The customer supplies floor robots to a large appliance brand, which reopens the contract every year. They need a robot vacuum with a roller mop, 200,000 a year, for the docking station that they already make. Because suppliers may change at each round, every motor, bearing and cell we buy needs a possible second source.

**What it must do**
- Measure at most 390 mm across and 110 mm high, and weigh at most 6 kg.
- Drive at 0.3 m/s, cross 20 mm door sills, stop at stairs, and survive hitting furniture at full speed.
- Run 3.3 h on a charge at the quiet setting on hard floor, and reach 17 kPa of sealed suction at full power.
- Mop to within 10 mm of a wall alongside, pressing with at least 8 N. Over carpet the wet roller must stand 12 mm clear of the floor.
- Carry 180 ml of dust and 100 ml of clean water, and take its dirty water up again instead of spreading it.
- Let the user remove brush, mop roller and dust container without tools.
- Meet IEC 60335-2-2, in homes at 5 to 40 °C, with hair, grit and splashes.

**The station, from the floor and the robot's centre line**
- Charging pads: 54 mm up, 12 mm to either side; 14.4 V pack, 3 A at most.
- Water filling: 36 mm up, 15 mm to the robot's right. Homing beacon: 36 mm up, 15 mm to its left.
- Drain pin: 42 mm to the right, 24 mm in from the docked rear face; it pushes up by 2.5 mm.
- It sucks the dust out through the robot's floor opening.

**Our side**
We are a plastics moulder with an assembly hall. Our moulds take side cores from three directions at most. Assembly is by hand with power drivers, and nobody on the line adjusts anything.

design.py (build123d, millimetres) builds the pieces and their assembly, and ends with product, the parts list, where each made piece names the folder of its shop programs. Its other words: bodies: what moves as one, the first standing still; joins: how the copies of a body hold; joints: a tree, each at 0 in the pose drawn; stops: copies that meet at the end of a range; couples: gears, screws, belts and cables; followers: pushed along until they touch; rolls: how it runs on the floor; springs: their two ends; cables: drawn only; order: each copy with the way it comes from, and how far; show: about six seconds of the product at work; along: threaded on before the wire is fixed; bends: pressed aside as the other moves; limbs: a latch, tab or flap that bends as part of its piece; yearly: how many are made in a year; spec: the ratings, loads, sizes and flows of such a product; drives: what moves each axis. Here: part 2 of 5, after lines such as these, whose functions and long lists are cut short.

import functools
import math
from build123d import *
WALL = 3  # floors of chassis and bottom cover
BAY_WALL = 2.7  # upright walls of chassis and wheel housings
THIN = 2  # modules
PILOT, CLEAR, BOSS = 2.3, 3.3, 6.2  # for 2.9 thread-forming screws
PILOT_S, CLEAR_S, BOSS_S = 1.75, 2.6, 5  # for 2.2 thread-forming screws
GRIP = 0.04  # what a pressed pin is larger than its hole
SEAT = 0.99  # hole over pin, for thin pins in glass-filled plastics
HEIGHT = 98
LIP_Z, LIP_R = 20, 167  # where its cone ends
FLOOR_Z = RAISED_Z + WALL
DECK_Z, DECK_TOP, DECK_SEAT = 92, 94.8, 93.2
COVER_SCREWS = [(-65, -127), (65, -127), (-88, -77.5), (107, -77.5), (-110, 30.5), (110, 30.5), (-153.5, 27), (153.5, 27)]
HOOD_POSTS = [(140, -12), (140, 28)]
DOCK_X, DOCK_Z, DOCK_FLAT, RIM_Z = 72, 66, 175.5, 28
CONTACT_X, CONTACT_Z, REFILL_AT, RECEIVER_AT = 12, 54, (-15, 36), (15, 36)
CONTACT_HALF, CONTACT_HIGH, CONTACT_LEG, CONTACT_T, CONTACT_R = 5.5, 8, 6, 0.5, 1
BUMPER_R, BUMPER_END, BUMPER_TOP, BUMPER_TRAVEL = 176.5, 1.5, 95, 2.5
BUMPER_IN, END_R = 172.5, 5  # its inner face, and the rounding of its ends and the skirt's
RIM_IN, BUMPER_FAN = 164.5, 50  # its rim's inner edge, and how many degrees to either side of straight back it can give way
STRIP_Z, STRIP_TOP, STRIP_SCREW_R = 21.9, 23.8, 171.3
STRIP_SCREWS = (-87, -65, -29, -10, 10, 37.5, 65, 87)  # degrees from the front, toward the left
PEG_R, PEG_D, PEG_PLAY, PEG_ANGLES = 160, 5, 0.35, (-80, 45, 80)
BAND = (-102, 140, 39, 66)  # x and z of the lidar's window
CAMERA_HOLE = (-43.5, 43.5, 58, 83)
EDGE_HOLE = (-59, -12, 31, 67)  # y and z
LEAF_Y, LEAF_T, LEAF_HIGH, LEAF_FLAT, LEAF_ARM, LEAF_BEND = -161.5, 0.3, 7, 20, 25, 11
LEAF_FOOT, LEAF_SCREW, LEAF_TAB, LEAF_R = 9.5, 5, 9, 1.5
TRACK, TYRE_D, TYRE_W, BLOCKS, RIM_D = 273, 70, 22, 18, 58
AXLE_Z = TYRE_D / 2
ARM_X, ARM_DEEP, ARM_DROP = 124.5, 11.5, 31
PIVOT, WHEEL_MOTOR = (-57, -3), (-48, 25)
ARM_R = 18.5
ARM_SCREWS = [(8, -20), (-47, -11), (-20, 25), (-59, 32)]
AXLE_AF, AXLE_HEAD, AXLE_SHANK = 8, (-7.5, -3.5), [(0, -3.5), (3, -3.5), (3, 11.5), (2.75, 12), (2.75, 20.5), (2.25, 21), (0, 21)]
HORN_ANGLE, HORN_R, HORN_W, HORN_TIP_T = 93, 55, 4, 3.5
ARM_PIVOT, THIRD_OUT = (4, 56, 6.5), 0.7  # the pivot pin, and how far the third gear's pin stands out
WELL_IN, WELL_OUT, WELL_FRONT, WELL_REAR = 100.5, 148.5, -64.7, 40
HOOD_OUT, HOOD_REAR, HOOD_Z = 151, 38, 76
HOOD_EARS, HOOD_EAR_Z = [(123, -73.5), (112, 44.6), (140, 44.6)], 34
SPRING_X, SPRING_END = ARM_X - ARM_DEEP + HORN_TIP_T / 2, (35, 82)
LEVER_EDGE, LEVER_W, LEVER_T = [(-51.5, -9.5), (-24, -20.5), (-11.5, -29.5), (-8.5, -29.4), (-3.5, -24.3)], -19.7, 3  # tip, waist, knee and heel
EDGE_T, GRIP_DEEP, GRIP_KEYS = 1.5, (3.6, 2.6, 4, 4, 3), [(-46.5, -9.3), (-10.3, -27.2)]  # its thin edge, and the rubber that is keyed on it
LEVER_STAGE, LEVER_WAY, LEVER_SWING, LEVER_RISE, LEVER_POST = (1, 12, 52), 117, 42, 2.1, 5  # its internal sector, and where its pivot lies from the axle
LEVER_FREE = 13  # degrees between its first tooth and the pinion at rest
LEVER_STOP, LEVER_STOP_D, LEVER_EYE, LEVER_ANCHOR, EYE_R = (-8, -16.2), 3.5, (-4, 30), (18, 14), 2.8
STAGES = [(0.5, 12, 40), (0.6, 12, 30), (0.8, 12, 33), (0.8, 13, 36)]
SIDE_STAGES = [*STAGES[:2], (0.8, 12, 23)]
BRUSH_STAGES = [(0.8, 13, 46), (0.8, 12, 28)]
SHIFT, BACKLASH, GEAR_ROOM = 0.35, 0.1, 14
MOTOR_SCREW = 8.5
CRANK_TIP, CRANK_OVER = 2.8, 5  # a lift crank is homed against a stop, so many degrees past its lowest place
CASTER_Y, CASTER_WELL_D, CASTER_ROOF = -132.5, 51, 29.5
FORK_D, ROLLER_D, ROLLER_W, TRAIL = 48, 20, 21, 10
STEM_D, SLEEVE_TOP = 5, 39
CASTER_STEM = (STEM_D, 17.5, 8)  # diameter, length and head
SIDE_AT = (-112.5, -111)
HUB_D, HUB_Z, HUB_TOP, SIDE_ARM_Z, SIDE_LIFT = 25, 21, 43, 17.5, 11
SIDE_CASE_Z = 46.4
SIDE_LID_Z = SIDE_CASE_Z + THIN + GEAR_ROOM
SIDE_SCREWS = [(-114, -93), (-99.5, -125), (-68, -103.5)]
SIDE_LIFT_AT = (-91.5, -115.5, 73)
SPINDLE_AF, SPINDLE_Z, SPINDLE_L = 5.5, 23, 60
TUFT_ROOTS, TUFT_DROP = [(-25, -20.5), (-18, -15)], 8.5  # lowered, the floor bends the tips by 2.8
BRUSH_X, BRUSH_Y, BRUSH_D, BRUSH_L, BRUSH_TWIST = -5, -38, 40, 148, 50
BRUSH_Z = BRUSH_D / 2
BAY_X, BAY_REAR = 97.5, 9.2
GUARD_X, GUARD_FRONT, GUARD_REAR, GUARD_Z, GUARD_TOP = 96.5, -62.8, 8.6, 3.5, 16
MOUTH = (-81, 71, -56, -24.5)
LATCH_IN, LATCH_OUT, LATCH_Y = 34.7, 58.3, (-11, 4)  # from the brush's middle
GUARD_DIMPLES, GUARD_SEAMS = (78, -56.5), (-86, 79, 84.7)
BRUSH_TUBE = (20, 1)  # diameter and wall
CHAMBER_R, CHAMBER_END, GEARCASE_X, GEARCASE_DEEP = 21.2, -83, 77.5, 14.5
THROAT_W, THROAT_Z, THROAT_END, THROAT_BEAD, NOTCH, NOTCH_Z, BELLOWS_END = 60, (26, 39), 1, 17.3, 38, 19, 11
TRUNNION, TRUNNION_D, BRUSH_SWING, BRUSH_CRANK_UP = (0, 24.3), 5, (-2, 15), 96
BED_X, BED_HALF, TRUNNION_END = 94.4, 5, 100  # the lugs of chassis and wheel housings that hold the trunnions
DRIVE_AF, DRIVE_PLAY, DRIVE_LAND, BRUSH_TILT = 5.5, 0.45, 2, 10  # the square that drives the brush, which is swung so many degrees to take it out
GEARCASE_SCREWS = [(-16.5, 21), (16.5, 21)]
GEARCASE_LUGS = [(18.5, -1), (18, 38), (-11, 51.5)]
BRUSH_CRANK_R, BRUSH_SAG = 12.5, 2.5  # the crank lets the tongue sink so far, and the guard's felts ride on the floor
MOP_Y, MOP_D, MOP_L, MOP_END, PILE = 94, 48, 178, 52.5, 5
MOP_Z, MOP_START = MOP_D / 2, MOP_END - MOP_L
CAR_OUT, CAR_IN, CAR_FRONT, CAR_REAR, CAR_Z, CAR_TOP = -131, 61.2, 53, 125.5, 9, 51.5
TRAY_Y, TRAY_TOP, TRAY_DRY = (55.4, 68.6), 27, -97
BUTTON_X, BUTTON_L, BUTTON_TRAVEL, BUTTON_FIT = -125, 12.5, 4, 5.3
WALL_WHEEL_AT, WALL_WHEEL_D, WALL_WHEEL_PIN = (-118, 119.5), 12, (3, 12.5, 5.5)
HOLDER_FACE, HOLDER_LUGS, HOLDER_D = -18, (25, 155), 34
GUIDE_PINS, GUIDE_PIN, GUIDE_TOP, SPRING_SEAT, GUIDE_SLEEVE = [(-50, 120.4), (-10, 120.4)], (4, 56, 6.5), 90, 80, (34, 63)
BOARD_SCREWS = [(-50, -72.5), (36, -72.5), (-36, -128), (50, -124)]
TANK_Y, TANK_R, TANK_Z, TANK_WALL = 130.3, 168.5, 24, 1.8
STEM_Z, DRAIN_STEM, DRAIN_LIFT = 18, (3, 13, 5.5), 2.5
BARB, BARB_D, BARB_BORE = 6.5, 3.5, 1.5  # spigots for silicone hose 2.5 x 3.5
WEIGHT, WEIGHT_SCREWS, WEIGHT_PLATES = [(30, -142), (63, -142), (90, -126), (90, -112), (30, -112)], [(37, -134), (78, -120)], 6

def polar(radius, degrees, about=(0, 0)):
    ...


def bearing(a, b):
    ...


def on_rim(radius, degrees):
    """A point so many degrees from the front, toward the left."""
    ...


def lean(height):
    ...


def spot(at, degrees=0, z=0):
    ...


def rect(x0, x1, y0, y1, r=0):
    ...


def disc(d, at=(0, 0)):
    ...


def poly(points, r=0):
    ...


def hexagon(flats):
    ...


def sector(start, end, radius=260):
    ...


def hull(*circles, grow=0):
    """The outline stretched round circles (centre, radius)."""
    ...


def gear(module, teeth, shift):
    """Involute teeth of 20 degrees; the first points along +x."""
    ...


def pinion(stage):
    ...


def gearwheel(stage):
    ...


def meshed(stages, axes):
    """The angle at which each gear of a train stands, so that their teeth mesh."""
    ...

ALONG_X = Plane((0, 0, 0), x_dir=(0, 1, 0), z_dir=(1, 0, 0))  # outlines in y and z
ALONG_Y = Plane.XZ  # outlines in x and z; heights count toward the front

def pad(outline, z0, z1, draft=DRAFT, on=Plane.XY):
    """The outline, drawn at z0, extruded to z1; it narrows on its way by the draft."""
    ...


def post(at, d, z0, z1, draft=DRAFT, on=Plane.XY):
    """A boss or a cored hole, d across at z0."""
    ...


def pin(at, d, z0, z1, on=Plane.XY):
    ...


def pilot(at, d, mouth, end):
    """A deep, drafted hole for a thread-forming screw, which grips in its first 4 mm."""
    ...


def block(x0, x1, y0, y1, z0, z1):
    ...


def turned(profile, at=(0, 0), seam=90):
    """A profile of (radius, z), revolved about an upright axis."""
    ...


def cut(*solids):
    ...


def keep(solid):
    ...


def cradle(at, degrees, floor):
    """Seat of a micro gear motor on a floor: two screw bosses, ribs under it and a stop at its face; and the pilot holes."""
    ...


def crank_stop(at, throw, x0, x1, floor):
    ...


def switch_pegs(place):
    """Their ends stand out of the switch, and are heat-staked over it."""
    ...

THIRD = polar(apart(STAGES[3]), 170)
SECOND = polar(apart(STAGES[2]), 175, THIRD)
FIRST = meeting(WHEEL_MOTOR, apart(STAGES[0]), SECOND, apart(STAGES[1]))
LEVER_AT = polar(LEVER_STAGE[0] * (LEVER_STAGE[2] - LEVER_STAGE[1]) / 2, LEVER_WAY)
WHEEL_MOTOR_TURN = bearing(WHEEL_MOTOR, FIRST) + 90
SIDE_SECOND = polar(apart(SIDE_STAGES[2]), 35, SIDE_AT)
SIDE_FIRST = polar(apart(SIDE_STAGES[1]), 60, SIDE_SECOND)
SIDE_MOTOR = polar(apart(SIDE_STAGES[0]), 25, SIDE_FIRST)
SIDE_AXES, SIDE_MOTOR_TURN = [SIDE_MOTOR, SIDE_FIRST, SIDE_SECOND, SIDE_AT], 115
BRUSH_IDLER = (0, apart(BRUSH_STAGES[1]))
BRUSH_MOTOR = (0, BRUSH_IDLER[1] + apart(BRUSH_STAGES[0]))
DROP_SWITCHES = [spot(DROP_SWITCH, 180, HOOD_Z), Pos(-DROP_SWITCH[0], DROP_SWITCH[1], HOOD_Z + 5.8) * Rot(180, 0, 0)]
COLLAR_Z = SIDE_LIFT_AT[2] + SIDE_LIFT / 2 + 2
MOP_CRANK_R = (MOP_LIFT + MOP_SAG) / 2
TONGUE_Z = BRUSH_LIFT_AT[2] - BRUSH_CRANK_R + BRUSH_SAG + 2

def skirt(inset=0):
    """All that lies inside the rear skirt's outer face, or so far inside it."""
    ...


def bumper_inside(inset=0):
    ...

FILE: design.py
def bumper_windows():
    """Cored from the front: the lidar's band and the camera's opening; from the right: the edge sensor's."""
    return [pad(rect(*BAND, 2), 180, 96, on=ALONG_Y) - block(-95, 95, -135, 0, 0, HEIGHT), pad(rect(*CAMERA_HOLE, 2), 180, 160, on=ALONG_Y), pad(rect(*EDGE_HOLE, 2), -180, -158, on=ALONG_X)]


@functools.cache
def make_bumper():
    notch = Rot(0, 0, -45.3) * pad(poly([(-36, 11), (36, 11), (18.5, 46), (-18.5, 46)], 3), 150, 190, 0, ALONG_Y)
    bosses = [on_rim(STRIP_SCREW_R, a) for a in STRIP_SCREWS]
    with BuildPart() as bumper:
        add(turned([(BUMPER_R, 20.5), (BUMPER_R - 0.05, 24), (175.9, 24.6), (175.45, 66.4), (175.15, 66.7), (174.85, BUMPER_TOP - 0.8), (174.2, BUMPER_TOP),
                    (BUMPER_IN + 0.6, BUMPER_TOP), (BUMPER_IN + 0.6, BUMPER_TOP - THIN), (BUMPER_IN, BUMPER_TOP - THIN), (BUMPER_IN - lean(BUMPER_TOP - THIN - STRIP_TOP), STRIP_TOP), (174.4, STRIP_TOP), (174.45, 20.5)]))
        # its ends turn in, and are rounded at the top
        add([pad(rect(side * (BUMPER_IN - 2.2), side * (BUMPER_IN + 1), BUMPER_END - 3.6, BUMPER_END + 1), STRIP_TOP, BUMPER_TOP - THIN - 1) for side in (-1, 1)])
        keep(pad(rect(-BUMPER_R - 0.3, BUMPER_R + 0.3, -190, BUMPER_END, END_R), LIP_Z, HEIGHT))
        cut(pad(rect(BUMPER_END - END_R - 1, 10, BUMPER_TOP - END_R, HEIGHT) - disc(2 * END_R + 0.4, (BUMPER_END - END_R - 1, BUMPER_TOP - END_R)), -190, 190, 0, ALONG_X))
        add([post(at, BOSS_S + 0.2, STRIP_TOP, STRIP_TOP + 9) for at in bosses])
        cut(post(SIDE_AT, 29.2, 45, BUMPER_TOP - THIN, -0.5))  # room to give way in front of the side brush's gear case
        cut(notch, *bumper_windows(), *(pilot(at, PILOT_S, STRIP_TOP, STRIP_TOP + 7) for at in bosses))
    return bumper.part


def make_bumper_rim():
    """It closes the bumper from above, and guides it between the deck's step and the top cover."""
    return flat_piece((disc(2 * (BUMPER_IN + 0.58)) - disc(2 * RIM_IN)) & rect(-190, 190, -190, BUMPER_END - END_R - 1), THIN)


def bumper_strip(start, end):
    """Closes the bumper from below. Its tabs slide between chassis and bottom cover; their fan-shaped windows let it give way to a knock from any side, and centre it on the chassis' pegs."""
    pegs = [on_rim(PEG_R, a) for a in PEG_ANGLES if start < a < end]
    fan = lambda at: [(at[0], at[1] - PEG_PLAY), *(polar(BUMPER_TRAVEL - PEG_PLAY, BUMPER_FAN * k / 2 - 90, at) for k in range(-2, 3))]
    with BuildPart() as strip:
        add(pin((0, 0), 2 * 174.1, STRIP_Z, STRIP_TOP) - pin((0, 0), 2 * 164.8, STRIP_Z, STRIP_TOP))
        cut(*(pad(sector(*span) & disc(2 * 168), STRIP_Z, STRIP_TOP, 0) for span in ((-73, -55), (-35, -10.5), (10.5, 24), (55, 73))))
        keep(pad(sector(start, end), STRIP_Z, STRIP_TOP, 0))
        add([pad(hull(*((p, 6) for p in fan(at)[:2] + fan(at)[-1:]), ((at[0] * 1.04, at[1] * 1.04), 7)), STRIP_Z, STRIP_TOP, 0) for at in pegs])
        cut(*(pad(hull(*((p, PEG_D / 2 + PEG_PLAY + 0.02) for p in fan(at))), STRIP_Z, STRIP_TOP, 0) for at in pegs),
            *(pin(on_rim(STRIP_SCREW_R, a), CLEAR_S, STRIP_Z, STRIP_TOP) for a in STRIP_SCREWS if start < a < end))
    return strip.part


def make_long_bumper_strip():
    return bumper_strip(-31, 89)


def make_short_bumper_strip():
    return bumper_strip(-89, -58)


def make_lidar_window():
    """Smoked, and clear to infrared; its flange is bonded to the inside of the bumper."""
    x0, x1, z0, z1 = BAND
    with BuildPart() as window:
        add((bumper_inside() - bumper_inside(1.4)) & pad(rect(x0 - 2, x1 + 1, z0 - 2.5, z1 + 2.5, 3), 90, 180, on=ALONG_Y))
        add(turned([(BUMPER_IN - 1.1, z0 + 0.9), (174.95, z0 + 1.1), (174.7, z1 - 1.1), (BUMPER_IN - 1.1, z1 - 0.9)]) & pad(rect(x0 + 0.4, x1 - 1.3, z0, z1, 4), 100, 180, on=ALONG_Y))
        cut(pad(rect(CAMERA_HOLE[0], CAMERA_HOLE[1], CAMERA_HOLE[2], 90, 2), 180, 160, on=ALONG_Y))
    return window.part


def bent_strip(points, thickness, radius, z0, z1):
    """Strip along a middle line in x and y, bent at its corners to that inside radius."""
    with BuildSketch() as section:
        with BuildLine() as line:
            FilletPolyline(*points, radius=radius + thickness / 2)
        trace(line.line, thickness)
    return pad(section.sketch, z0, z1, 0)


def make_bumper_spring():
    """A leaf whose two arms press the bumper forward."""
    tip = polar(LEAF_ARM, -LEAF_BEND, (LEAF_FLAT / 2, 0))
    with BuildPart() as leaf:
        add(bent_strip([(-tip[0], tip[1]), (-LEAF_FLAT / 2, 0), (LEAF_FLAT / 2, 0), tip], LEAF_T, LEAF_R, 0, LEAF_HIGH))
        add(ALONG_X.location * bent_strip([(0, LEAF_HIGH), (0, LEAF_FOOT + LEAF_T / 2), (LEAF_SCREW + LEAF_TAB / 3, LEAF_FOOT + LEAF_T / 2)], LEAF_T, LEAF_R, -LEAF_TAB / 2, LEAF_TAB / 2))
        cut(pin((0, LEAF_SCREW), CLEAR_S, LEAF_FOOT, LEAF_FOOT + LEAF_T))
    return leaf.part


def make_dock_plate():
    """Charging contacts and refill port; its flange is caught between the skirt and the chassis' rim."""
    face = pad(rect(-DOCK_X + 0.8, DOCK_X - 0.8, LIP_Z + 0.1, DOCK_Z - 0.3), -150, -180, on=ALONG_Y)
    with BuildPart() as plate:
        add((skirt() - skirt(2.3)) & face)
        add((skirt(2.45) - skirt(4.2)) & pad(rect(-DOCK_X - 3, DOCK_X + 3, RIM_Z + 0.1, DOCK_Z + 3), -145, -180, on=ALONG_Y))
        add((skirt(2) - skirt(3)) & pad(rect(-DOCK_X + 0.8, DOCK_X - 0.8, RIM_Z + 0.1, DOCK_Z - 0.3), -150, -180, on=ALONG_Y))
        add(pad(rect(-26, 26, LIP_Z + 2, DOCK_Z - 3, 3), -171.8, -DOCK_FLAT, 35, ALONG_Y) - skirt(1))
        cut(pad(rect(-DOCK_X + 4, DOCK_X - 4, RIM_Z + 3, DOCK_Z - 3, 2), -150, -180, on=ALONG_Y) & skirt(2.3))
        add([post(REFILL_AT, 7.5, -173.5, -169, on=ALONG_Y), post(REFILL_AT, BARB_D, -169, -163, on=ALONG_Y)])
        cut(post(REFILL_AT, BARB_BORE + 0.3, -180, -160, on=ALONG_Y), post(REFILL_AT, 5.2, -180, -DOCK_FLAT + 1, on=ALONG_Y), post(RECEIVER_AT, 6.25, -180, -160, on=ALONG_Y),
            *(pad(rect(x + leg - math.copysign(1.3, leg), x + leg + math.copysign(0.35, leg), CONTACT_Z - CONTACT_HIGH / 2, CONTACT_Z + CONTACT_HIGH / 2), -DOCK_FLAT, -165, on=ALONG_Y)
              for x in (-CONTACT_X, CONTACT_X) for leg in (-CONTACT_HALF, CONTACT_HALF)))
    return plate.part


def make_charging_contact():
    with BuildPart() as contact:
        add(bent_strip([(-CONTACT_HALF, -CONTACT_LEG), (-CONTACT_HALF, CONTACT_T / 2), (CONTACT_HALF, CONTACT_T / 2), (CONTACT_HALF, -CONTACT_LEG)], CONTACT_T, CONTACT_R, -CONTACT_HIGH / 2, CONTACT_HIGH / 2))
    return contact.part


def make_counterweight():
    """One plate of the stack beside the caster, which keeps it on the floor when the tanks are full and the mop is lifted."""
    with BuildPart() as plate:
        add(pad(poly(WEIGHT, 2), 0, 3, 0))
        cut(*(pin(at, 3.6, 0, 3) for at in WEIGHT_SCREWS), pin(BOARD_SCREWS[3], 11.5, 0, 3))
    return plate.part


# ======== gears and cranks that several drives share. A gear's z = 0 is the wall that carries its motor
def compound_gear(large, large_z, small, small_z, hub, bore):
    with BuildPart() as wheel:
        add([pad(gearwheel(large), *large_z, 0), pad(pinion(small), *small_z, 0), post((0, 0), hub, large_z[0], 0.2), post((0, 0), hub, large_z[1], GEAR_ROOM - 0.2)])
        cut(pin((0, 0), bore + 0.08, 3, GEAR_ROOM - 3), post((0, 0), bore + 0.16, 0, 3), post((0, 0), bore + 0.16, GEAR_ROOM, GEAR_ROOM - 3))
    return wheel.part


def make_motor_pinion():
    with BuildPart() as wheel:
        add(pad(pinion(STAGES[0]), 0.3, 4.3, 0))
        cut(pin((0, 0), 2 - GRIP, 0, 5))
    return wheel.part


def make_first_gear():
    return compound_gear(STAGES[0], (0.6, 4), STAGES[1], (4, 8.7), 4.6, 2)


def make_second_gear():
    return compound_gear(STAGES[1], (4.6, 8.4), STAGES[2], (8.4, 13.5), 3.9, 2)


def make_third_gear():
    return compound_gear(STAGES[2], (9.2, 13.2), STAGES[3], (1.2, 9.2), 6, 3)


def make_axle_gear():
    with BuildPart() as wheel:
        add([pad(gearwheel(STAGES[3]), 0.9, 8.7, 0), pin((0, 0), 8, -0.5, 0.9)])
        cut(turned([(6.6, 3.4), (10.8, 3.4), (10.9, 8.7), (6.5, 8.7)]), pad(hexagon(AXLE_AF + 0.05), -THIN - AXLE_HEAD[1], 9, 0), pin((0, 0), 6.05, -1, 5))
    return wheel.part


def d_shaft(d, over_flat):
    return disc(d) & rect(-d, d, -d, over_flat - d / 2)


def crank(throw, reach):
    """On a micro gear motor's D shaft; z = 0 is the motor's face."""
    with BuildPart() as arm:
        add([post((0, 0), 6.6, 7, 1.5), pad(hull(((0, 0), 3.5), ((0, throw), CRANK_TIP)), 10, 7), pin((0, throw), 4, 10, 10 + reach)])
        cut(pad(d_shaft(3 - GRIP, 2.5 - GRIP), 4, 10, 0), post((0, 0), 3.3, 1.5, 4, 2))
    return arm.part


def make_side_lift_crank():
    return crank(SIDE_LIFT / 2, 6.5)


def make_mop_lift_crank():
    return crank(MOP_CRANK_R, 6.5)


def make_brush_lift_crank():
    return crank(BRUSH_CRANK_R, 7)


def make_motor_clamp():
    """It holds a micro gear motor down; its two lugs stand behind the gearbox's corners."""
    with BuildPart() as clamp:
        add([pad(rect(-12, 12, -5.9, 3.5, 1), 0, 1.8, 0), *(block(way * 4.9, way * 7.4, -5.9, -3.4, 0, -1.3) for way in (-1, 1))])
        cut(*(pin((x, 0), CLEAR_S, 0, THIN) for x in (-8.8, 8.8)))
    return clamp.part


# ======== wheel modules
def arm_plan(grow=0):
    return hull((WHEEL_MOTOR, ARM_R), ((0, 0), ARM_R), ((-14, -14), 8.5), ((-40, -13), 8.5), (PIVOT, 5), grow=grow)


def lid_plan(grow=0):
    return arm_plan(grow) + disc(7.4 + 2 * grow, ARM_SCREWS[0])


HORN_TIP = polar(HORN_R, HORN_ANGLE, PIVOT)
SPRING_HOOK = polar(HORN_W / 2, HORN_ANGLE - 90, HORN_TIP)
MOTOR_SCREWS = [polar(MOTOR_SCREW, WHEEL_MOTOR_TURN + way, WHEEL_MOTOR) for way in (0, 180)]
HOOD_FRONT = WHEEL_MOTOR[0] - ARM_R - lean(AXLE_Z + WHEEL_MOTOR[1] - FLOOR_Z) - 0.02  # the arm's upper stop
ROOF_FRONT = PIVOT[0] + (HOOD_Z - AXLE_Z - PIVOT[1]) / math.tan(math.radians(HORN_ANGLE - ARM_DROP)) + HORN_W / 2 / math.sin(math.radians(HORN_ANGLE - ARM_DROP))  # its lower stop


@functools.cache
def make_left_wheel_arm():
    """Trailing arm and gear case in one."""
    horn = lambda end: spot(PIVOT, HORN_ANGLE) * rect(40, end, -HORN_W / 2, HORN_W / 2)
    notch = spot(PIVOT, HORN_ANGLE) * disc(2.4, (HORN_R, HORN_W / 2))  # for the spring's hook
    with BuildPart() as arm:
        add([pad(lid_plan(), -ARM_DEEP, 0), pad(horn(HORN_R - 1.5), -ARM_DEEP, -0.5), pad(horn(HORN_R + 3.5) - notch, -ARM_DEEP, HORN_TIP_T - ARM_DEEP, 0),
             post((0, 0), 17.4, 0, 11.5), post(PIVOT, 8.4, 0, HOOD_OUT - ARM_X - 0.5), pin(SECOND, 4.2, 0, 0.8), post(THIRD, 6.4, 0, THIRD_OUT + 1.3)])
        cut(pad(arm_plan(-THIN), -ARM_DEEP, -THIN))
        add([*(post(at, BOSS_S + 0.2, -THIN, -ARM_DEEP) for at in ARM_SCREWS[1:]), post(PIVOT, 8.4, -THIN, -ARM_DEEP), post(ARM_SCREWS[0], BOSS_S + 0.2, -THIN, -ARM_DEEP)])
        cut(pin((0, 0), 13 - GRIP, -THIN, 3.5), pin((0, 0), 11.2, 3.5, 6.5), pin((0, 0), 13 - GRIP, 6.5, 11.5), pin(PIVOT, 4.2, 19, 30), post(PIVOT, 5.1, -ARM_DEEP, 19),  # seats of two 686 bearings
            pin(WHEEL_MOTOR, 7.1, -THIN, 0), *(pin(at, 2.8, -THIN, 0) for at in MOTOR_SCREWS), *(pilot(at, PILOT_S, -ARM_DEEP, -THIN) for at in ARM_SCREWS),
            pin(FIRST, 2 * SEAT, -THIN, 0), pin(SECOND, 2 * SEAT, -THIN, 0), pin(THIRD, 3 * SEAT, -THIN, THIRD_OUT))
    return arm.part


@functools.cache
def make_left_arm_lid():
    room, face, lever = -THIN - GEAR_ROOM, -ARM_DEEP - THIN, LEVER_W - LEVER_T / 2
    top = room - THIN
    bulge = lambda grow: hull((FIRST, 3.5), (SECOND, 6.7), (THIRD, 14.4), ((0, 0), 9), grow=grow)
    with BuildPart() as lid:
        add([pad(lid_plan() + hull((LEVER_ANCHOR, EYE_R), ((12, 9), 4)), -ARM_DEEP, face), pad(bulge(1.8), face, top), post(PIVOT, 8.4, face, WELL_IN - ARM_X + 0.5)])
        add([post(LEVER_AT, 8.4, face, top), pin(LEVER_AT, LEVER_POST, top, lever - 0.3), pin(LEVER_STOP, LEVER_STOP_D, face, lever), *(pin(at, 4.2, top, top - 1.1) for at in (FIRST, SECOND))])
        cut(pad(bulge(0), -ARM_DEEP, room), pin(PIVOT, 4.2, -30, -17), post(PIVOT, 4.6, -ARM_DEEP, -17), *(pin(at, CLEAR_S, face, 0) for at in ARM_SCREWS), pin(LEVER_AT, PILOT_S, -30, face),
            pin(LEVER_ANCHOR, 2, face, 0), pin((0, 0), 17.4, room, room - 1), pin((0, 0), 14.7, room, top),
            *(pin(at, 2.1, room, top - 0.1) for at in (FIRST, SECOND)), pin(THIRD, 3.1, room, top + THIRD_OUT - 0.05))  # blind, so that the pins stay in
    return lid.part


def lever_plan():
    """Its back keeps clear of the gear pins' caps, and its heel of the wheel well."""
    plate = poly([*LEVER_EDGE, (-0.8, -21.3), (10.9, -7.8), (4, 1), (-4, 12), (-13, 22), (-30, 3.5), (LEVER_EDGE[0][0] + 0.5, LEVER_EDGE[0][1] + 3)])
    return plate + hull((LEVER_AT, 6.2), (polar(LEVER_RISE, -90, LEVER_AT), 6.2)) + (hull((LEVER_EYE, EYE_R), (LEVER_AT, 3.5)) & rect(-30, 30, 0, LEVER_EYE[1] + EYE_R - 0.4))  # the flat takes the gate


def lever_band():
    """The thin edge that the rubber covers."""
    ends = list(zip(LEVER_EDGE, GRIP_DEEP))
    return hull(*ends[:2]) + hull(*ends[1:3]) + hull(*ends[2:])


def wedge(about, start, end):
    return poly([about, *(polar(45, start + (end - start) * k / 3, about) for k in range(4))])


@functools.cache
def make_climbing_lever():
    """It hangs in a slot, with no tooth near the pinion on the axle. Driving forward, a step lifts it and drags it back into mesh; the pinion then swings it down and back, which raises
    the wheel by some 18 mm and draws it on to the step. Once the tyre bears, the spring pulls it out of mesh and folds it. In reverse a step only holds it on its stop, out of mesh."""
    module, _, teeth = LEVER_STAGE
    centre, mesh, half = polar(LEVER_RISE, -90, LEVER_AT), LEVER_WAY + 180, LEVER_T / 2
    pitch, reach, rest = module * teeth / 2, math.dist(LEVER_AT, LEVER_STOP), bearing(LEVER_AT, LEVER_STOP)
    gaps = (Pos(centre) * Rot(0, 0, mesh - LEVER_FREE) * gear(module, teeth, 0.55) + disc(2 * pitch - 1, centre)) & wedge(centre, mesh - LEVER_SWING - 26, mesh)
    window = gaps + [disc(2 * pitch + 3.2, centre) & wedge(centre, *span) for span in ((mesh - LEVER_SWING - 26.1, mesh - LEVER_FREE - 3 * 360 / teeth), (mesh - LEVER_FREE, mesh + 40))]  # the teeth end before the stop
    play = 0.15
    first, last = rest - math.degrees(play / reach), rest - LEVER_SWING + math.degrees(play / reach)
    track = disc(2 * reach + LEVER_STOP_D + 2 * play, centre) - disc(2 * reach - LEVER_STOP_D - 2 * play, LEVER_AT)
    ends = [hull(*((polar(reach, a, about), LEVER_STOP_D / 2 + play) for about in (LEVER_AT, centre))) for a in (first, last)]
    with BuildPart() as lever:
        add(pad(lever_plan(), -half, half, 0))
        cut(*(pad(lever_band(), way * EDGE_T / 2, way * half, 0) for way in (-1, 1)), *(pin(at, 1.5, -half, half) for at in GRIP_KEYS))
        cut(*(pad(outline, -half, half, 0) for outline in (window - disc(21, centre), hull((LEVER_AT, LEVER_POST / 2 + 0.1), (centre, LEVER_POST / 2 + 0.1)), *ends, track & wedge(centre, last - 2, first), disc(2, LEVER_EYE))))
    return lever.part


def make_lever_grip():
    """The toothed rubber edge that is moulded over the lever."""
    tip, waist, knee, heel, end = LEVER_EDGE
    edge = [polar(0.9 + 0.7 * (k % 2), bearing(tip, waist) - 90, polar(math.dist(tip, waist) * k / 12, bearing(tip, waist), tip)) for k in range(12)]
    outline = poly([*edge, (waist[0] - 0.6, waist[1] - 1.1), (knee[0] - 0.6, knee[1] - 1.4), (heel[0] + 0.5, heel[1] - 1.2), (end[0] + 0.8, end[1] - 0.8), (end[0] - 1.2, end[1] + 1.2), (knee[0] + 1.4, knee[1] + 1.8),
                    (waist[0] + 0.8, waist[1] + 1.5), (tip[0] + 1.6, tip[1] + 1.4), (tip[0] - 0.8, tip[1] + 2.4), (tip[0] - 1.4, tip[1] + 0.6)])
    with BuildPart() as grip:
        add(pad(outline + (lever_band() & lever_plan()), -LEVER_T / 2, LEVER_T / 2, 0))
        cut(make_climbing_lever())
    return grip.part


def make_lever_pinion():
    """Its hexagon sits in the axle gear, and its collar under the lid."""
    module, teeth, _ = LEVER_STAGE
    face = GEAR_ROOM + THIN + 0.1
    with BuildPart() as wheel:
        add([pad(hexagon(AXLE_AF - 0.08), 8.9, -THIN - AXLE_HEAD[0] + 0.1), post((0, 0), 10.4, 13.6, 8.9), pin((0, 0), 17, 13.6, 14.8), post((0, 0), 14.4, 14.8, face, 1),
             pad(gear(module, teeth, 0.3) & disc(14.2), face, face + LEVER_T, 0.8)])
        cut(post((0, 0), 5.8, face + LEVER_T, 7.6, 1.7))
    return wheel.part


@functools.cache
def make_left_wheel_housing():
    def plan(grow):
        return poly([(WELL_IN - grow, HOOD_FRONT - grow), (146 + grow / 2, HOOD_FRONT - grow), (HOOD_OUT + grow, -62 - grow / 2), (HOOD_OUT + grow, HOOD_REAR + grow), (WELL_IN - grow, HOOD_REAR + grow)])

    with BuildPart() as housing:
        add([pad(plan(BAY_WALL), FLOOR_Z, HOOD_Z), pad(rect(BED_X, WELL_IN - 1, -BED_HALF, BED_HALF), FLOOR_Z, FLOOR_Z + 6)])  # the lug caps a trunnion of the brush
        add([pad(hull(((x, y), 3.8), ((x, y - math.copysign(5, y)), 4.2)), HOOD_EAR_Z, HOOD_EAR_Z + 2.5, 0) for x, y in HOOD_EARS])
        cut(pad(plan(0), FLOOR_Z, HOOD_Z - BAY_WALL), pad(plan(0), FLOOR_Z, HOOD_Z) & block(0, 180, -90, ROOF_FRONT, 0, HEIGHT))
        add([*(post(at, BOSS + 0.4, HOOD_Z, DECK_Z) for at in HOOD_POSTS), *switch_pegs(DROP_SWITCHES[0]),
             pad(rect(SPRING_X - 2, SPRING_X + 2, SPRING_END[0], SPRING_END[0] + 3.5), HOOD_Z, DECK_Z - 0.4)])  # the deck keeps the spring's hook on this post
        cut(*(pin(at, PILOT, DECK_Z - 9.5, DECK_Z) for at in HOOD_POSTS), *(post(at, 3.2, HOOD_Z - BAY_WALL, DECK_Z - 11) for at in HOOD_POSTS), *(pin(at, CLEAR, HOOD_EAR_Z, HOOD_EAR_Z + 3) for at in HOOD_EARS),
            pad(rect(148, 158, COVER_SCREWS[-1][1] - 3.8, COVER_SCREWS[-1][1] + 3.8), FLOOR_Z - 1, 31.5), pin((PIVOT[0], AXLE_Z + PIVOT[1]), 4 - GRIP, 90, 160, ALONG_X))
    return housing.part


def make_right_wheel_arm():
    return mirror(make_left_wheel_arm(), Plane.XY)


def make_right_arm_lid():
    return mirror(make_left_arm_lid(), Plane.XY)


def make_right_wheel_housing():
    return mirror(make_left_wheel_housing(), Plane.YZ)


TYRE_IN = (TRACK - TYRE_W) / 2 - ARM_X


def make_axle():
    """Its hexagon drives from the gear; its knurled tip is pressed into the wheel."""
    with BuildPart() as axle:
        add([pad(hexagon(AXLE_AF), *AXLE_HEAD, 0), turned(AXLE_SHANK)])
    return axle.part


def make_wheel():
    out = TYRE_IN + TYRE_W - 0.5
    with BuildPart() as wheel:
        add(turned([(0, out), (RIM_D / 2, out), (RIM_D / 2 + 0.22, TYRE_IN + 0.5), (RIM_D / 2 - 1.9, TYRE_IN + 0.5), (RIM_D / 2 - 2.1, out - WALL), (11.3, out - WALL), (11.1, 7), (9.6, 7),
                    (9.4, out - WALL), (5.8, out - WALL), (5.7, 12), (4, 12), (4, 11.6), (0, 11.6)]))  # the ring round the bearing boss keeps hair out
        add([Rot(0, 0, 60 * k) * pad(rect(10.5, RIM_D / 2 - 1, -0.7, 0.7), out - WALL, 13) for k in range(6)])
        cut(pin((0, 0), 5.5 * SEAT, 13.6, out - 1.4), post((0, 0), 5.9, 11.6, 13.6, 6))
    return wheel.part

def make_tyre():
    """Two rows of blocks, half a pitch apart. It is stretched over the rim."""
    step, middle = 360 / BLOCKS, TYRE_IN + TYRE_W / 2
    edges = []
    for k in range(BLOCKS):
        a = step * k
        edges += [Edge.make_three_point_arc(*(polar(TYRE_D / 2, a + f * step) for f in (-0.29, 0, 0.29))), Edge.make_line(polar(TYRE_D / 2, a + 0.29 * step), polar(TYRE_D / 2 - 3, a + 0.35 * step)),
                  Edge.make_line(polar(TYRE_D / 2 - 3, a + 0.35 * step), polar(TYRE_D / 2 - 3, a + 0.65 * step)), Edge.make_line(polar(TYRE_D / 2 - 3, a + 0.65 * step), polar(TYRE_D / 2, a + 0.71 * step))]
    tread = Face(Wire(edges))
    with BuildPart() as tyre:
        add([pad(tread, TYRE_IN, middle, 0), Rot(0, 0, step / 2) * pad(tread, middle, TYRE_IN + TYRE_W, 0)])
        cut(post((0, 0), RIM_D - 1, TYRE_IN, TYRE_IN + TYRE_W))
        cut(*(Rot(0, 0, step * (k + row / 2)) * pad(poly([(30.2, -2.2), (32.6, 0), (30.2, 2.2)], 0.4), z, z + (-3 if row else 3), 0)  # a pocket in the side of each block
              for k in range(BLOCKS) for row, z in enumerate((TYRE_IN, TYRE_IN + TYRE_W))))
    return tyre.part


def coil(outer, wire, length):
    """A tube; or a coil spring, as the tube that it fills where it is fitted."""
    with BuildPart() as spring:
        add(pin((0, 0), outer, 0, length))
        cut(pin((0, 0), outer - 2 * wire, 0, length))
    return spring.part


# outer diameter, wire and fitted length
WHEEL_SPRING = (7.5, 0.8, math.dist((SPRING_HOOK[0], AXLE_Z + SPRING_HOOK[1]), SPRING_END) - 0.65)  # 9 N: less than a wheel's 12 with the mop down, so the arm stays on its stop
LEVER_SPRING = (3.5, 0.35, math.hypot(math.dist(LEVER_EYE, LEVER_ANCHOR) - 2 * EYE_R - 2, LEVER_W + ARM_DEEP + THIN / 2))
MOP_SPRING = (9, 0.55, SPRING_SEAT - CAR_TOP)
BUTTON_SPRING = (5, 0.4, TRAY_DRY - BUTTON_X - BUTTON_L)
DRAIN_SPRING = (4.2, 0.35, TANK_Z - STEM_Z)


def make_wheel_spring():
    return coil(*WHEEL_SPRING)


def make_lever_spring():
    return coil(*LEVER_SPRING)


def make_mop_spring():
    return coil(*MOP_SPRING)


def make_button_spring():
    return coil(*BUTTON_SPRING)


def make_drain_spring():
    return coil(*DRAIN_SPRING)


# ======== caster
def caster_bores(reach=30):
    return [pin((TRAIL, ROLLER_D / 2), 3 - GRIP, side * (ROLLER_W / 2), side * reach, ALONG_X) for side in (-1, 1)]


def make_caster_fork():
    top, waist, low = CASTER_ROOF - 1, 17, 4.5

    def bowl(inset):
        with BuildSketch(Plane.XZ) as section:
            with BuildLine():
                side = Polyline((0, low + inset), (0, top), (FORK_D / 2 - inset, top), (FORK_D / 2 - inset - 0.2, waist))
                foot = ThreePointArc(side @ 1, (20.6 - 0.75 * inset, 9 + 0.65 * inset), (12, low + inset))
                Line(foot @ 1, side @ 0)
            make_face()
        return Rot(0, 0, 90) * Solid.revolve(section.sketch.face(), 360, Axis.Z)

    def arch(grow):
        return pad(rect(-ROLLER_W / 2 - 0.7 - grow, ROLLER_W / 2 + 0.7 + grow, -10, 30) & disc(2 * (26 + grow), (0, 24.8)), 0, ROLLER_D + 1 + grow)

    with BuildPart() as fork:
        add(bowl(0))
        cut(bowl(THIN))
        add([arch(THIN) & bowl(0.5), pad(rect(-22, 22, TRAIL - 2.8, TRAIL + 2.8), low, 13) & bowl(0.5), post((0, 0), STEM_D + 4.9, low + 1, CASTER_ROOF - 0.05)])
        cut(arch(0), pin((0, 0), STEM_D - GRIP, ROLLER_D + 1, top), post((0, 0), STEM_D + 0.6, CASTER_ROOF, top, 17), *caster_bores(),
            pad(rect(-15.5, 15.5, TRAIL - 1.1, TRAIL + 1.1), 0, ROLLER_D / 2))
    return fork.part


def make_caster_roller():
    half, r = ROLLER_W / 2, ROLLER_D / 2
    with BuildPart() as roller:
        with BuildSketch(Plane.XZ):
            with BuildLine():
                crown = ThreePointArc((r - 2, -half + 0.5), (r, 0), (r - 2, half - 0.5))
                Polyline(crown @ 1, (r - 3.6, half - 0.5), (r - 3.8, 1.2), (3.6, 1.2), (3.4, half), (1.68, half), (1.6, 3), (1.6, -3), (1.68, -half), (3.4, -half), (3.6, -1.2), (r - 3.8, -1.2), (r - 3.6, -half + 0.5), crown @ 0)
            make_face()
        revolve(axis=Axis.Z)
    return roller.part


def pin_profile(d, length, head):
    return [(0, 1.5), (head / 2 - 0.3, 1.5), (head / 2, 1.2), (head / 2, 0), (d / 2, 0), (d / 2, 0.4 - length), (d / 2 - 0.4, -length), (0, -length)]


def headed_pin(*sizes):
    with BuildPart() as stud:
        add(turned(pin_profile(*sizes)))
    return stud.part


def make_caster_stem():
    return headed_pin(*CASTER_STEM)


def make_arm_pivot():
    return headed_pin(*ARM_PIVOT)


def make_guide_pin():
    return headed_pin(*GUIDE_PIN)


def make_drain_stem():
    return headed_pin(*DRAIN_STEM)


def make_wall_wheel_pin():
    return headed_pin(*WALL_WHEEL_PIN)


# ======== side brush
def side_case_plan(grow=0):
    return hull((SIDE_AT, 10.2), (SIDE_SECOND, 10.2), (SIDE_FIRST, 11.2), (SIDE_MOTOR, 12), grow=grow)


def side_case_lugs():
    return [hull((at, 3.4), (polar(10, bearing(at, min(SIDE_AXES, key=lambda a: math.dist(a, at))), at), 3.6)) for at in SIDE_SCREWS]


SIDE_MOTOR_SCREWS = [polar(MOTOR_SCREW, SIDE_MOTOR_TURN + way, SIDE_MOTOR) for way in (0, 180)]


def make_side_gear_case():
    floor = SIDE_CASE_Z + THIN
    with BuildPart() as case:
        add(pad(side_case_plan(1.85), SIDE_CASE_Z, SIDE_LID_Z))
        add([pad(lug, SIDE_CASE_Z, floor) for lug in side_case_lugs()])
        cut(pad(side_case_plan(), SIDE_LID_Z, floor))
        add([post(at, 6.6, floor, SIDE_LID_Z) for at in SIDE_SCREWS])
        cut(*(post(at, CLEAR + 0.2, SIDE_LID_Z, SIDE_CASE_Z) for at in SIDE_SCREWS), pin(SIDE_AT, 8.6, SIDE_CASE_Z, floor), *(pin(at, 2 * SEAT, SIDE_CASE_Z, floor) for at in (SIDE_FIRST, SIDE_SECOND)))
    return case.part


def make_side_gear_lid():
    top = SIDE_LID_Z + THIN
    seat, pilots = cradle(SIDE_LIFT_AT, 180, top)
    x, y, _ = SIDE_LIFT_AT
    with BuildPart() as lid:
        add([pad(outline, SIDE_LID_Z, top, 0) for outline in (side_case_plan(1.7), *side_case_lugs(), rect(x - 12, x + 19, y - 12.5, y + 16, 3))])
        add([*seat, crank_stop(SIDE_LIFT_AT, SIDE_LIFT / 2, x - 10.2, x - 5, top), post(SIDE_SECOND, 5, top, top + 1.6)])  # this cap keeps one gear pin in, and the motor the other
        cut(*pilots, *(pin(at, CLEAR, SIDE_LID_Z, top) for at in SIDE_SCREWS), pin(SIDE_AT, 8.3, SIDE_LID_Z, top), pin(SIDE_MOTOR, 7.1, SIDE_LID_Z, top),
            *(pin(at, 2.8, SIDE_LID_Z, top) for at in SIDE_MOTOR_SCREWS), *(pin(at, 2.05, SIDE_LID_Z, top + 0.2) for at in (SIDE_FIRST, SIDE_SECOND)))
    return lid.part


def make_spindle_gear():
    """The hexagonal spindle slides through it as the brush is lifted."""
    with BuildPart() as wheel:
        add([pad(gearwheel(SIDE_STAGES[2]), 9.2, 13.2, 0), pin((0, 0), 11, 13.2, GEAR_ROOM - 0.1), pin((0, 0), 8.4, GEAR_ROOM - 0.1, GEAR_ROOM + THIN), post((0, 0), 9.1, 9.2, 0.2), pin((0, 0), 8.1, 0.2, -THIN)])
        cut(pad(hexagon(SPINDLE_AF + 0.45), GEAR_ROOM + THIN, -THIN))
    return wheel.part


def make_spindle_collar():
    top = SPINDLE_Z + SPINDLE_L
    with BuildPart() as collar:
        add([pin((0, 0), 20, COLLAR_Z, top + 0.5), pin((0, 0), 10, top + 0.5, top + THIN)])
        cut(pad(hexagon(SPINDLE_AF + 0.1), COLLAR_Z, top, 0), pin((0, 0), CLEAR, top, top + THIN))
    return collar.part


def make_side_brush_sleeve():
    with BuildPart() as sleeve:
        add(turned([(0, HUB_Z), (HUB_D / 2 - 0.8, HUB_Z), (HUB_D / 2 - 0.25, HUB_Z + 0.6), (HUB_D / 2, HUB_TOP), (HUB_D / 2 - 1.6, HUB_TOP), (HUB_D / 2 - 1.85, HUB_Z + THIN), (4.9, HUB_Z + THIN), (4.8, HUB_Z + 6), (0, HUB_Z + 6)]))
        cut(pad(hexagon(SPINDLE_AF - GRIP), HUB_Z, HUB_Z + 6, 0))
    return sleeve.part


def tuft_sockets():
    return [pin((y, SIDE_ARM_Z), 3.2, x - 10, x + 4, ALONG_X) for x, y in TUFT_ROOTS]


def make_side_brush():
    """Domed hub with one curved arm, which ends in two sockets for the tufts."""
    z = SIDE_ARM_Z
    with BuildPart() as brush:
        add(turned([(0, 14), (5, 14.3), (8.4, 15.3), (10.3, z), (10.2, HUB_Z), (8.3, HUB_Z), (8.2, z + 0.6), (4.6, z - 0.8), (4.5, HUB_Z), (0, HUB_Z)]))
        bend = Edge.make_three_point_arc((0, -9), (-4, -18), (-14, -20.5))
        add(Pos(0, 0, z) * Solid.sweep(Face(Wire.make_circle(2.6, Plane(bend @ 0, x_dir=(0, 0, 1), z_dir=bend % 0))), Wire([bend])))
        for (x, y), reach in zip(TUFT_ROOTS, (13.5, 13)):
            add(post((y, z), 6.6, x, x + reach, 2.5, ALONG_X))
        add(Rot(0, 0, meshed(SIDE_STAGES, SIDE_AXES)[-1]) * pad(hexagon(SPINDLE_AF - 0.2), HUB_Z, SPINDLE_Z))  # its key in the sleeve
        cut(*tuft_sockets(), post((0, 0), CLEAR, SPINDLE_Z, 13), post((0, 0), 6.1, 13, z + 0.5))
    return brush.part


def tuft(through, tip):
    """A bundle of nylon bristles that fans out flat toward its tip; the root lies along -x."""
    path = Edge.make_spline([(0, 0, 0), through, tip], tangents=[(-1, 0, 0), (tip[0] - through[0], 1.5 * (tip[1] - through[1]), 0)])
    sections = [(Plane(path @ (k / 6), x_dir=Vector(0, 0, 1).cross(path % (k / 6)), z_dir=path % (k / 6)), 1.56 + 1.35 * k / 6, max(1.55 - 0.2 * k, 0.8)) for k in range(7)]
    with BuildPart() as bundle:
        add(Solid.make_loft([Wire.make_ellipse(wide, high, plane) for plane, wide, high in sections]))
        add(pin((0, 0), 3.28, 0, 4, ALONG_X))
    return bundle.part


def make_long_tuft():
    return tuft((-24, 7.5, -6.4), (-47, 25, -TUFT_DROP))


def make_short_tuft():
    return tuft((-18, 6.5, -5.4), (-34, 20, -TUFT_DROP))


# ======== main brush; its turning parts have z along the robot's x, from the brush's middle
def vee(section):
    """A section that winds back from the brush's middle toward both ends."""
    half = Solid.extrude_linear_with_rotation(section.face(), (0, 0, 0), (0, 0, BRUSH_L / 2), BRUSH_TWIST)
    return half.fuse(half.mirror(Plane.XY))


def make_brush_core():
    """The blue sleeve: three ribs that back the fins and three that carry the bristles."""
    section = disc(24)
    for k in range(3):
        section += Rot(0, 0, 120 * k) * rect(11, 16.5, 0.6, 2.6) + Rot(0, 0, 120 * k + 62) * rect(11, 14.5, -1.4, 1.4)
    with BuildPart() as core:
        add(vee(section))
        cut(pin((0, 0), BRUSH_TUBE[0] - 0.4, -BRUSH_L, BRUSH_L))
    return core.part


def make_brush_fin():
    with BuildPart() as fin:
        add(vee(rect(12.05, BRUSH_D / 2 - 0.05, -0.6, 0.6)))
    return fin.part


def make_bristle_row():
    with BuildPart() as row:
        add(vee(rect(14.5, 15.6, -1.4, 1.4)))
        for way in (-1, 1):
            for k in range(12):
                z = 10 + 5.2 * k
                root, tip = Vector(*polar(15.3, BRUSH_TWIST * z * 2 / BRUSH_L), way * z), Vector(*polar(19.2, BRUSH_TWIST * z * 2 / BRUSH_L - 3), way * (z + 3.5))
                add(Solid.make_cylinder(1, (tip - root).length, Plane(root, z_dir=tip - root)), clean=False)
    return row.part


def make_brush_tube():
    return coil(*BRUSH_TUBE, BRUSH_L)


def brush_cap():
    return turned([(0, THIN), (13, THIN), (13, 0), (9 - GRIP, 0), (9 - GRIP, -3), (8.9, -8), (8.5, -8.5), (7.2, -8.5), (7.1, 0), (0, 0)])


def make_brush_drive_cap():
    """Its square socket is waisted, so that the brush can be swung down on its drive and drawn off."""
    half = (DRIVE_AF + DRIVE_PLAY) / 2
    socket = rect(-half, half, -half, half)
    with BuildPart() as cap:
        add([brush_cap(), post((0, 0), 11.8, 0, -3.5)])
        cut(pad(socket, 0, -DRIVE_LAND, 0), pad(socket, 0, THIN, -BRUSH_TILT - 2), pad(socket, -DRIVE_LAND, -3.5, -BRUSH_TILT - 2))
    return cap.part


def make_brush_idle_cap():
    with BuildPart() as cap:
        add([brush_cap(), pin((0, 0), 5.4, THIN, THIN + 2.2), turned([(0, THIN), (2 + GRIP / 2, THIN), (2 + GRIP / 2, THIN + 5.8), (1.7, THIN + 6.1), (0, THIN + 6.1)])])  # seat of a 684 bearing
        cut(pin((0, 0), 2.6, 0, 1.5))
    return cap.part


def throat_core():
    """The throat, cored from the rear."""
    return pad(rect(BRUSH_X - THROAT_W / 2, BRUSH_X + THROAT_W / 2, *THROAT_Z, 1), -THROAT_END, 29.5, on=ALONG_Y)


def gearcase_pilots():
    return [pin((BRUSH_Y + y, BRUSH_Z + z), PILOT_S, GEARCASE_X - 7.5, GEARCASE_X + 5, ALONG_X) for y, z in GEARCASE_SCREWS]


GUARD_HOOKS = (BRUSH_X - 55, BRUSH_X + 55)
IDLE_X, IDLE_D = CHAMBER_END - 0.2, 9


def make_brush_housing():
    """It floats on two trunnions at its rear edge, and carries the brush, its gearbox and the guard."""
    axis, deck = (BRUSH_Y, BRUSH_Z), GUARD_TOP + THIN

    def vault(radius, x0, x1):
        section = (disc(2 * radius, axis) & rect(-90, 0, BRUSH_Z, 90)) + poly([(BRUSH_Y - radius, BRUSH_Z), (BRUSH_Y + radius, BRUSH_Z), (BRUSH_Y + radius + 0.05, GUARD_TOP), (BRUSH_Y - radius - 0.05, GUARD_TOP)])
        return pad(section, x0 - 1, x1 + 1, 0, ALONG_X) & pad(rect(x0, x1, -90, 20), GUARD_TOP, 60)

    def notch(radius, x0, x1):
        return pad((disc(2 * radius, axis) & rect(-90, 0, BRUSH_Z, 90)) + poly([(BRUSH_Y - radius, BRUSH_Z), (BRUSH_Y + radius, BRUSH_Z), (BRUSH_Y + radius + 0.1, 12), (BRUSH_Y - radius - 0.1, 12)]), x0, x1, 0, ALONG_X)

    with BuildPart() as housing:
        add([vault(CHAMBER_R + 1.8, CHAMBER_END - 2.2, GEARCASE_X), pad(rect(-GUARD_X, GEARCASE_X, BRUSH_Y - CHAMBER_R - 1.85, GUARD_REAR), GUARD_TOP, deck, 0)])
        cut(block(BRUSH_X - LATCH_IN - 1.5, BRUSH_X + LATCH_IN + 1.5, BRUSH_Y + CHAMBER_R + 1.9, 20, GUARD_TOP, deck), block(-BAY_X, 0.4 - BED_X, -BED_HALF - 2, 20, GUARD_TOP, deck))
        crown = rect(-40, 5, 20, THROAT_Z[1] + 1.8) + disc(2 * THROAT_BEAD, TRUNNION)  # the bead lies about the trunnions, and seals in the bellows
        add(pad(rect(BRUSH_X - THROAT_W / 2 - THIN, BRUSH_X + THROAT_W / 2 + THIN, -34, THROAT_END), THROAT_Z[0] - 1.8, 45) & pad(crown, -60, 60, 0, ALONG_X))
        add(pad(rect(BRUSH_X - THROAT_W / 2 - THIN, BRUSH_X + THROAT_W / 2 + THIN, -18, BRUSH_Y + CHAMBER_R + 1.97), THROAT_Z[0] - 1.8, GUARD_TOP))
        add([pad(rect(IDLE_X - 6.6, CHAMBER_END - 1, BRUSH_Y - 6.8, BRUSH_Y + 6.8), deck, BRUSH_Z + 6.6),
             *(pad(rect(GEARCASE_X - 9, GEARCASE_X - 0.15, BRUSH_Y + y - 2.2, BRUSH_Y + y + 2.2), 27, BRUSH_Z + z + 2.4) for y, z in GEARCASE_SCREWS),
             pad(rect(0.45 - BED_X, 3.8 - BED_X, -BED_HALF - 1, BED_HALF + 1), deck, TRUNNION[1] + 4), pin(TRUNNION, TRUNNION_D, 2 - BED_X, -TRUNNION_END, ALONG_X),
             pad(rect(0.3 - BED_X, 3 - BED_X, -TRUNNION_D / 2, TRUNNION_D / 2), TRUNNION[1], GUARD_TOP),
             *(pad(poly([(3 - BED_X, deck), (14 - BED_X, deck), (3 - BED_X, TRUNNION[1] + 3)]), -y - 0.8, -y + 0.8, 0, ALONG_Y) & pad(rect(-100, 0, y - 0.8, y + 0.8), deck, 30) for y in (-4, 4)),
             *(block(x - 4, x + 4, BRUSH_Y - CHAMBER_R - 2.7, BRUSH_Y - CHAMBER_R - 1, deck, BRUSH_Z) for x in GUARD_HOOKS)])
        cut(vault(CHAMBER_R, CHAMBER_END, GEARCASE_X - 2.2), throat_core(), notch(10.1, GEARCASE_X - 3, GEARCASE_X + 1), notch(IDLE_D / 2 + 0.05, IDLE_X - 4.4, CHAMBER_END + 1), *gearcase_pilots())
    return housing.part


def guard_hook_windows():
    """Cored from the front."""
    return [block(x - 4.3, x + 4.3, GUARD_FRONT - 5, GUARD_FRONT + 1.65, GUARD_TOP + THIN - 0.1, BRUSH_Z + 0.2) for x in GUARD_HOOKS]


def make_brush_guard():
    x0, x1, y0, y1 = MOUTH
    wall = 1.6

    def boat(inset, top):
        section = poly([(GUARD_FRONT + inset, top), (GUARD_FRONT + inset + lean(top - 11), 11 + inset / 2), (-55 + inset / 2, GUARD_Z + inset * 1.2), (4.5 - inset / 2, GUARD_Z + inset * 1.2),
                        (GUARD_REAR - inset - lean(top - 8), 8 + inset / 2), (GUARD_REAR - inset, top)])
        return pad(section, -100, 100, 0, ALONG_X) & pad(rect(-GUARD_X + inset, GUARD_X - inset, -70, 15), top, 0)

    floor = GUARD_Z + 1.2 * wall
    with BuildPart() as guard:
        add(boat(0, BRUSH_Z + 2))
        cut(boat(wall, BRUSH_Z + 2), block(-100, 100, GUARD_FRONT + wall + 0.05, 20, GUARD_TOP, 30))
        # the chamber's lower walls, the seat of the idle bearing, and two ribs behind the housing that keep the hooks in their windows
        add([*(pad(rect(BRUSH_X + x - 0.9, BRUSH_X + x + 0.9, BRUSH_Y + CHAMBER_R + 2.1, -9), floor - 0.5, GUARD_TOP + 3) for x in (-20, 20)),
             *(pad(rect(BRUSH_X + x - 0.85, BRUSH_X + x + 0.85, BRUSH_Y + CHAMBER_R + 1, -12), floor - 0.5, GUARD_TOP - 0.2) for x in (-20, 20)),
             pad(rect(CHAMBER_END - 2, GEARCASE_X - 5.5, BRUSH_Y + CHAMBER_R, BRUSH_Y + CHAMBER_R + 1.6), floor - 0.5, GUARD_TOP),
             pad(rect(IDLE_X - 3.2, IDLE_X - 1, -56, BRUSH_Y + CHAMBER_R + 1), floor - 0.5, BRUSH_Z - IDLE_D / 2 - 0.05)])
        cut(pad(rect(x0, x1, y0, y1 + 12, 9) & rect(x0 - 1, x1 + 1, y0 - 1, y1), 3, 12), pin((BRUSH_Y, BRUSH_Z), BRUSH_D + 1, x0 - 0.5, x1 + 0.5, ALONG_X), *guard_hook_windows())
        # dimples at the mouth's front corners, and seams beside the felts
        cut(*(post((BRUSH_X + way * GUARD_DIMPLES[0], GUARD_DIMPLES[1]), 4, 0, 12) - boat(0.45, 20) for way in (-1, 1)), *(block(x - 0.25, x + 0.25, y1 + 4, 6, 0, GUARD_Z + 0.3) for x in GUARD_SEAMS))
        # two latches: a finger well, and a springy arm with a thumb ridge, whose barbs catch on the housing's deck
        for way in (-1, 1):
            at = lambda a, b: sorted((BRUSH_X + way * a, BRUSH_X + way * b))
            add(pad(rect(*at(LATCH_IN + 14, LATCH_OUT + 1.6), LATCH_Y[0] - 1.6, LATCH_Y[1] + 1.6), floor - 0.5, 9.5) & boat(0.5, 20))
            cut(pad(rect(*at(LATCH_IN + 1.4, LATCH_OUT), *LATCH_Y), 0, 7.8), block(*at(LATCH_IN + 1.3, LATCH_IN + 14.5), LATCH_Y[0] + 0.2, LATCH_Y[1] - 0.2, 0, 12))
            arm = [(-0.1, floor - 0.5), (1.3, floor - 0.5), (1.44, GUARD_TOP + THIN + 0.05), (2.2, GUARD_TOP + THIN + 0.05), (2.2, GUARD_TOP + THIN + 0.6), (1, BRUSH_Z + 1.5), (0.25, BRUSH_Z + 1.5)]
            add(pad(poly([(BRUSH_X + way * (LATCH_IN + u), z) for u, z in arm]), -LATCH_Y[0] - 2.5, -LATCH_Y[1] + 2.5, 0, ALONG_Y))
            middle = sum(LATCH_Y) / 2
            cut(block(*at(LATCH_IN + 1.25, LATCH_IN + 3), middle - 1.3, middle + 1.3, 11.5, 30))
            add([block(*at(LATCH_IN + 1, LATCH_IN + 6), middle - 1.2, middle + 1.2, 9.5, 11.5), pad(rect(*at(LATCH_IN + 5, LATCH_IN + 7.6), middle - 4.5, middle + 4.5, 0.8), 11.5, 5.5)])
    return guard.part


def flat_piece(outline, thickness):
    with BuildPart() as piece:
        add(pad(outline, 0, thickness, 0))
    return piece.part


def make_guard_felt():
    return flat_piece(rect(-2, 2, -16, 16, 0.5), 1.5)


def make_guard_pad():
    return flat_piece(rect(-5, 5, -3.2, 3.2, 0.5), 1.5)


def make_guard_lip():
    return flat_piece(rect(MOUTH[0] - 8, MOUTH[1] + 8, 0, 3.4, 0.5), 2)


def gearcase_plan(grow=0):
    return hull(((0, 0), 12.2), (BRUSH_IDLER, 19.5), (BRUSH_MOTOR, 12.6), grow=grow)


def gearcase_outline():
    outline = gearcase_plan(1.8)
    for at in GEARCASE_LUGS:
        outline += hull((at, 2.7), (polar(3, bearing(at, (0, at[1] * 0.75)), at), 2.8))
    return outline


def make_brush_gear_case():
    with BuildPart() as case:
        add([pad(gearcase_outline(), GEARCASE_DEEP, 0), post((0, 0), 20, 0, -5)])
        cut(pad(gearcase_plan(), GEARCASE_DEEP, THIN), pin((0, 0), 16 - GRIP, -3.5, THIN), pin((0, 0), 14, -5, 0),  # seat of a 688 bearing
            pin(BRUSH_MOTOR, 10.1, 0, THIN), *(pin((y, BRUSH_MOTOR[1]), 2.8, 0, THIN) for y in (-8, 8)), pin(BRUSH_IDLER, 3 * SEAT, 0, THIN),
            *(pin(at, CLEAR_S, 0, THIN) for at in GEARCASE_SCREWS), *(pilot(at, PILOT_S, GEARCASE_DEEP, 0) for at in GEARCASE_LUGS))
    return case.part


def make_brush_gear_lid():
    """It carries one trunnion, and the tongue by which the crank lifts the brush."""
    top, trunnion, tongue = GEARCASE_DEEP + THIN, (TRUNNION[0] - BRUSH_Y, TRUNNION[1] - BRUSH_Z), TONGUE_Z - BRUSH_Z
    with BuildPart() as lid:
        add([pad(outline, GEARCASE_DEEP, top, 0) for outline in (gearcase_outline(), hull(((8, 12), 12), (trunnion, 5.5)), poly([(-44, tongue), (-12, tongue), (-10, tongue + 12), (-44, tongue + 4)]))])
        add([pad(rect(-44, -22, tongue, tongue + 2.4), GEARCASE_DEEP, 7.5), post(trunnion, TRUNNION_D + 0.05, top, TRUNNION_END - GEARCASE_X)])
        add(pin(BRUSH_IDLER, 6, top, top + 1))
        cut(pin(BRUSH_IDLER, 3.1, GEARCASE_DEEP, top - 0.4), *(pin(at, CLEAR_S, GEARCASE_DEEP, top) for at in GEARCASE_LUGS), pin(trunnion, 2, GEARCASE_DEEP, top))
    return lid.part


def make_brush_pinion():
    with BuildPart() as wheel:
        add(pad(pinion(BRUSH_STAGES[0]), 6.5, 13, 0))
        cut(pin((0, 0), 2.3 - GRIP, 6, 14))
    return wheel.part


def make_brush_idler():
    with BuildPart() as wheel:
        add([pad(gearwheel(BRUSH_STAGES[0]), 8.6, 12.4, 0), pad(pinion(BRUSH_STAGES[1]), 2.6, 8.6, 0), post((0, 0), 6, 8.6, THIN + 0.2), post((0, 0), 6, 12.4, GEARCASE_DEEP - 0.2)])
        cut(pin((0, 0), 3.08, 4.5, 12), post((0, 0), 3.16, THIN, 4.5), post((0, 0), 3.16, GEARCASE_DEEP, 12))
    return wheel.part


def make_brush_drive_gear():
    """Its square drives the brush."""
    half = DRIVE_AF / 2
    with BuildPart() as wheel:
        add([pad(gearwheel(BRUSH_STAGES[1]), 3, 7, 0), pin((0, 0), 10, 1.5, 3), pin((0, 0), 8 + GRIP / 2, -3.5, 1.5), post((0, 0), 7.8, -3.5, -6.3), pad(rect(-half, half, -half, half, 0.5), -6.3, -11.5)])
        chamfer(wheel.edges().group_by(Axis.Z)[0], 0.3)
        cut(post((0, 0), 3.8, 7, -4.5))
    return wheel.part


def make_bellows():
    """Rubber sleeve in the notch of the bin's well: the throat swings in its mouth, and its flange carries the gasket that presses on the bin."""
    def bore(grow):
        half = THROAT_W / 2 + THIN + 0.05 + grow
        return rect(BRUSH_X - half, BRUSH_X + half, THROAT_Z[0] - 2.1 - grow, TRUNNION[1] + THROAT_BEAD + grow, grow)

    with BuildPart() as bellows:
        add([pad(bore(1.5), 0.5, -BELLOWS_END, 0, ALONG_Y), pad(rect(BRUSH_X - NOTCH + 0.1, BRUSH_X + NOTCH - 0.1, NOTCH_Z, 46, 1), -BAY_REAR - 0.1, -BELLOWS_END, 0, ALONG_Y)])
        cut(pad(bore(0), 1, -BELLOWS_END, 0, ALONG_Y))
    return bellows.part


# ======== mop
HOLDER_SCREWS = [polar(20.5, a, (MOP_Y, MOP_Z)) for a in HOLDER_LUGS]
BOLT_Z = (16.2, 18.6)
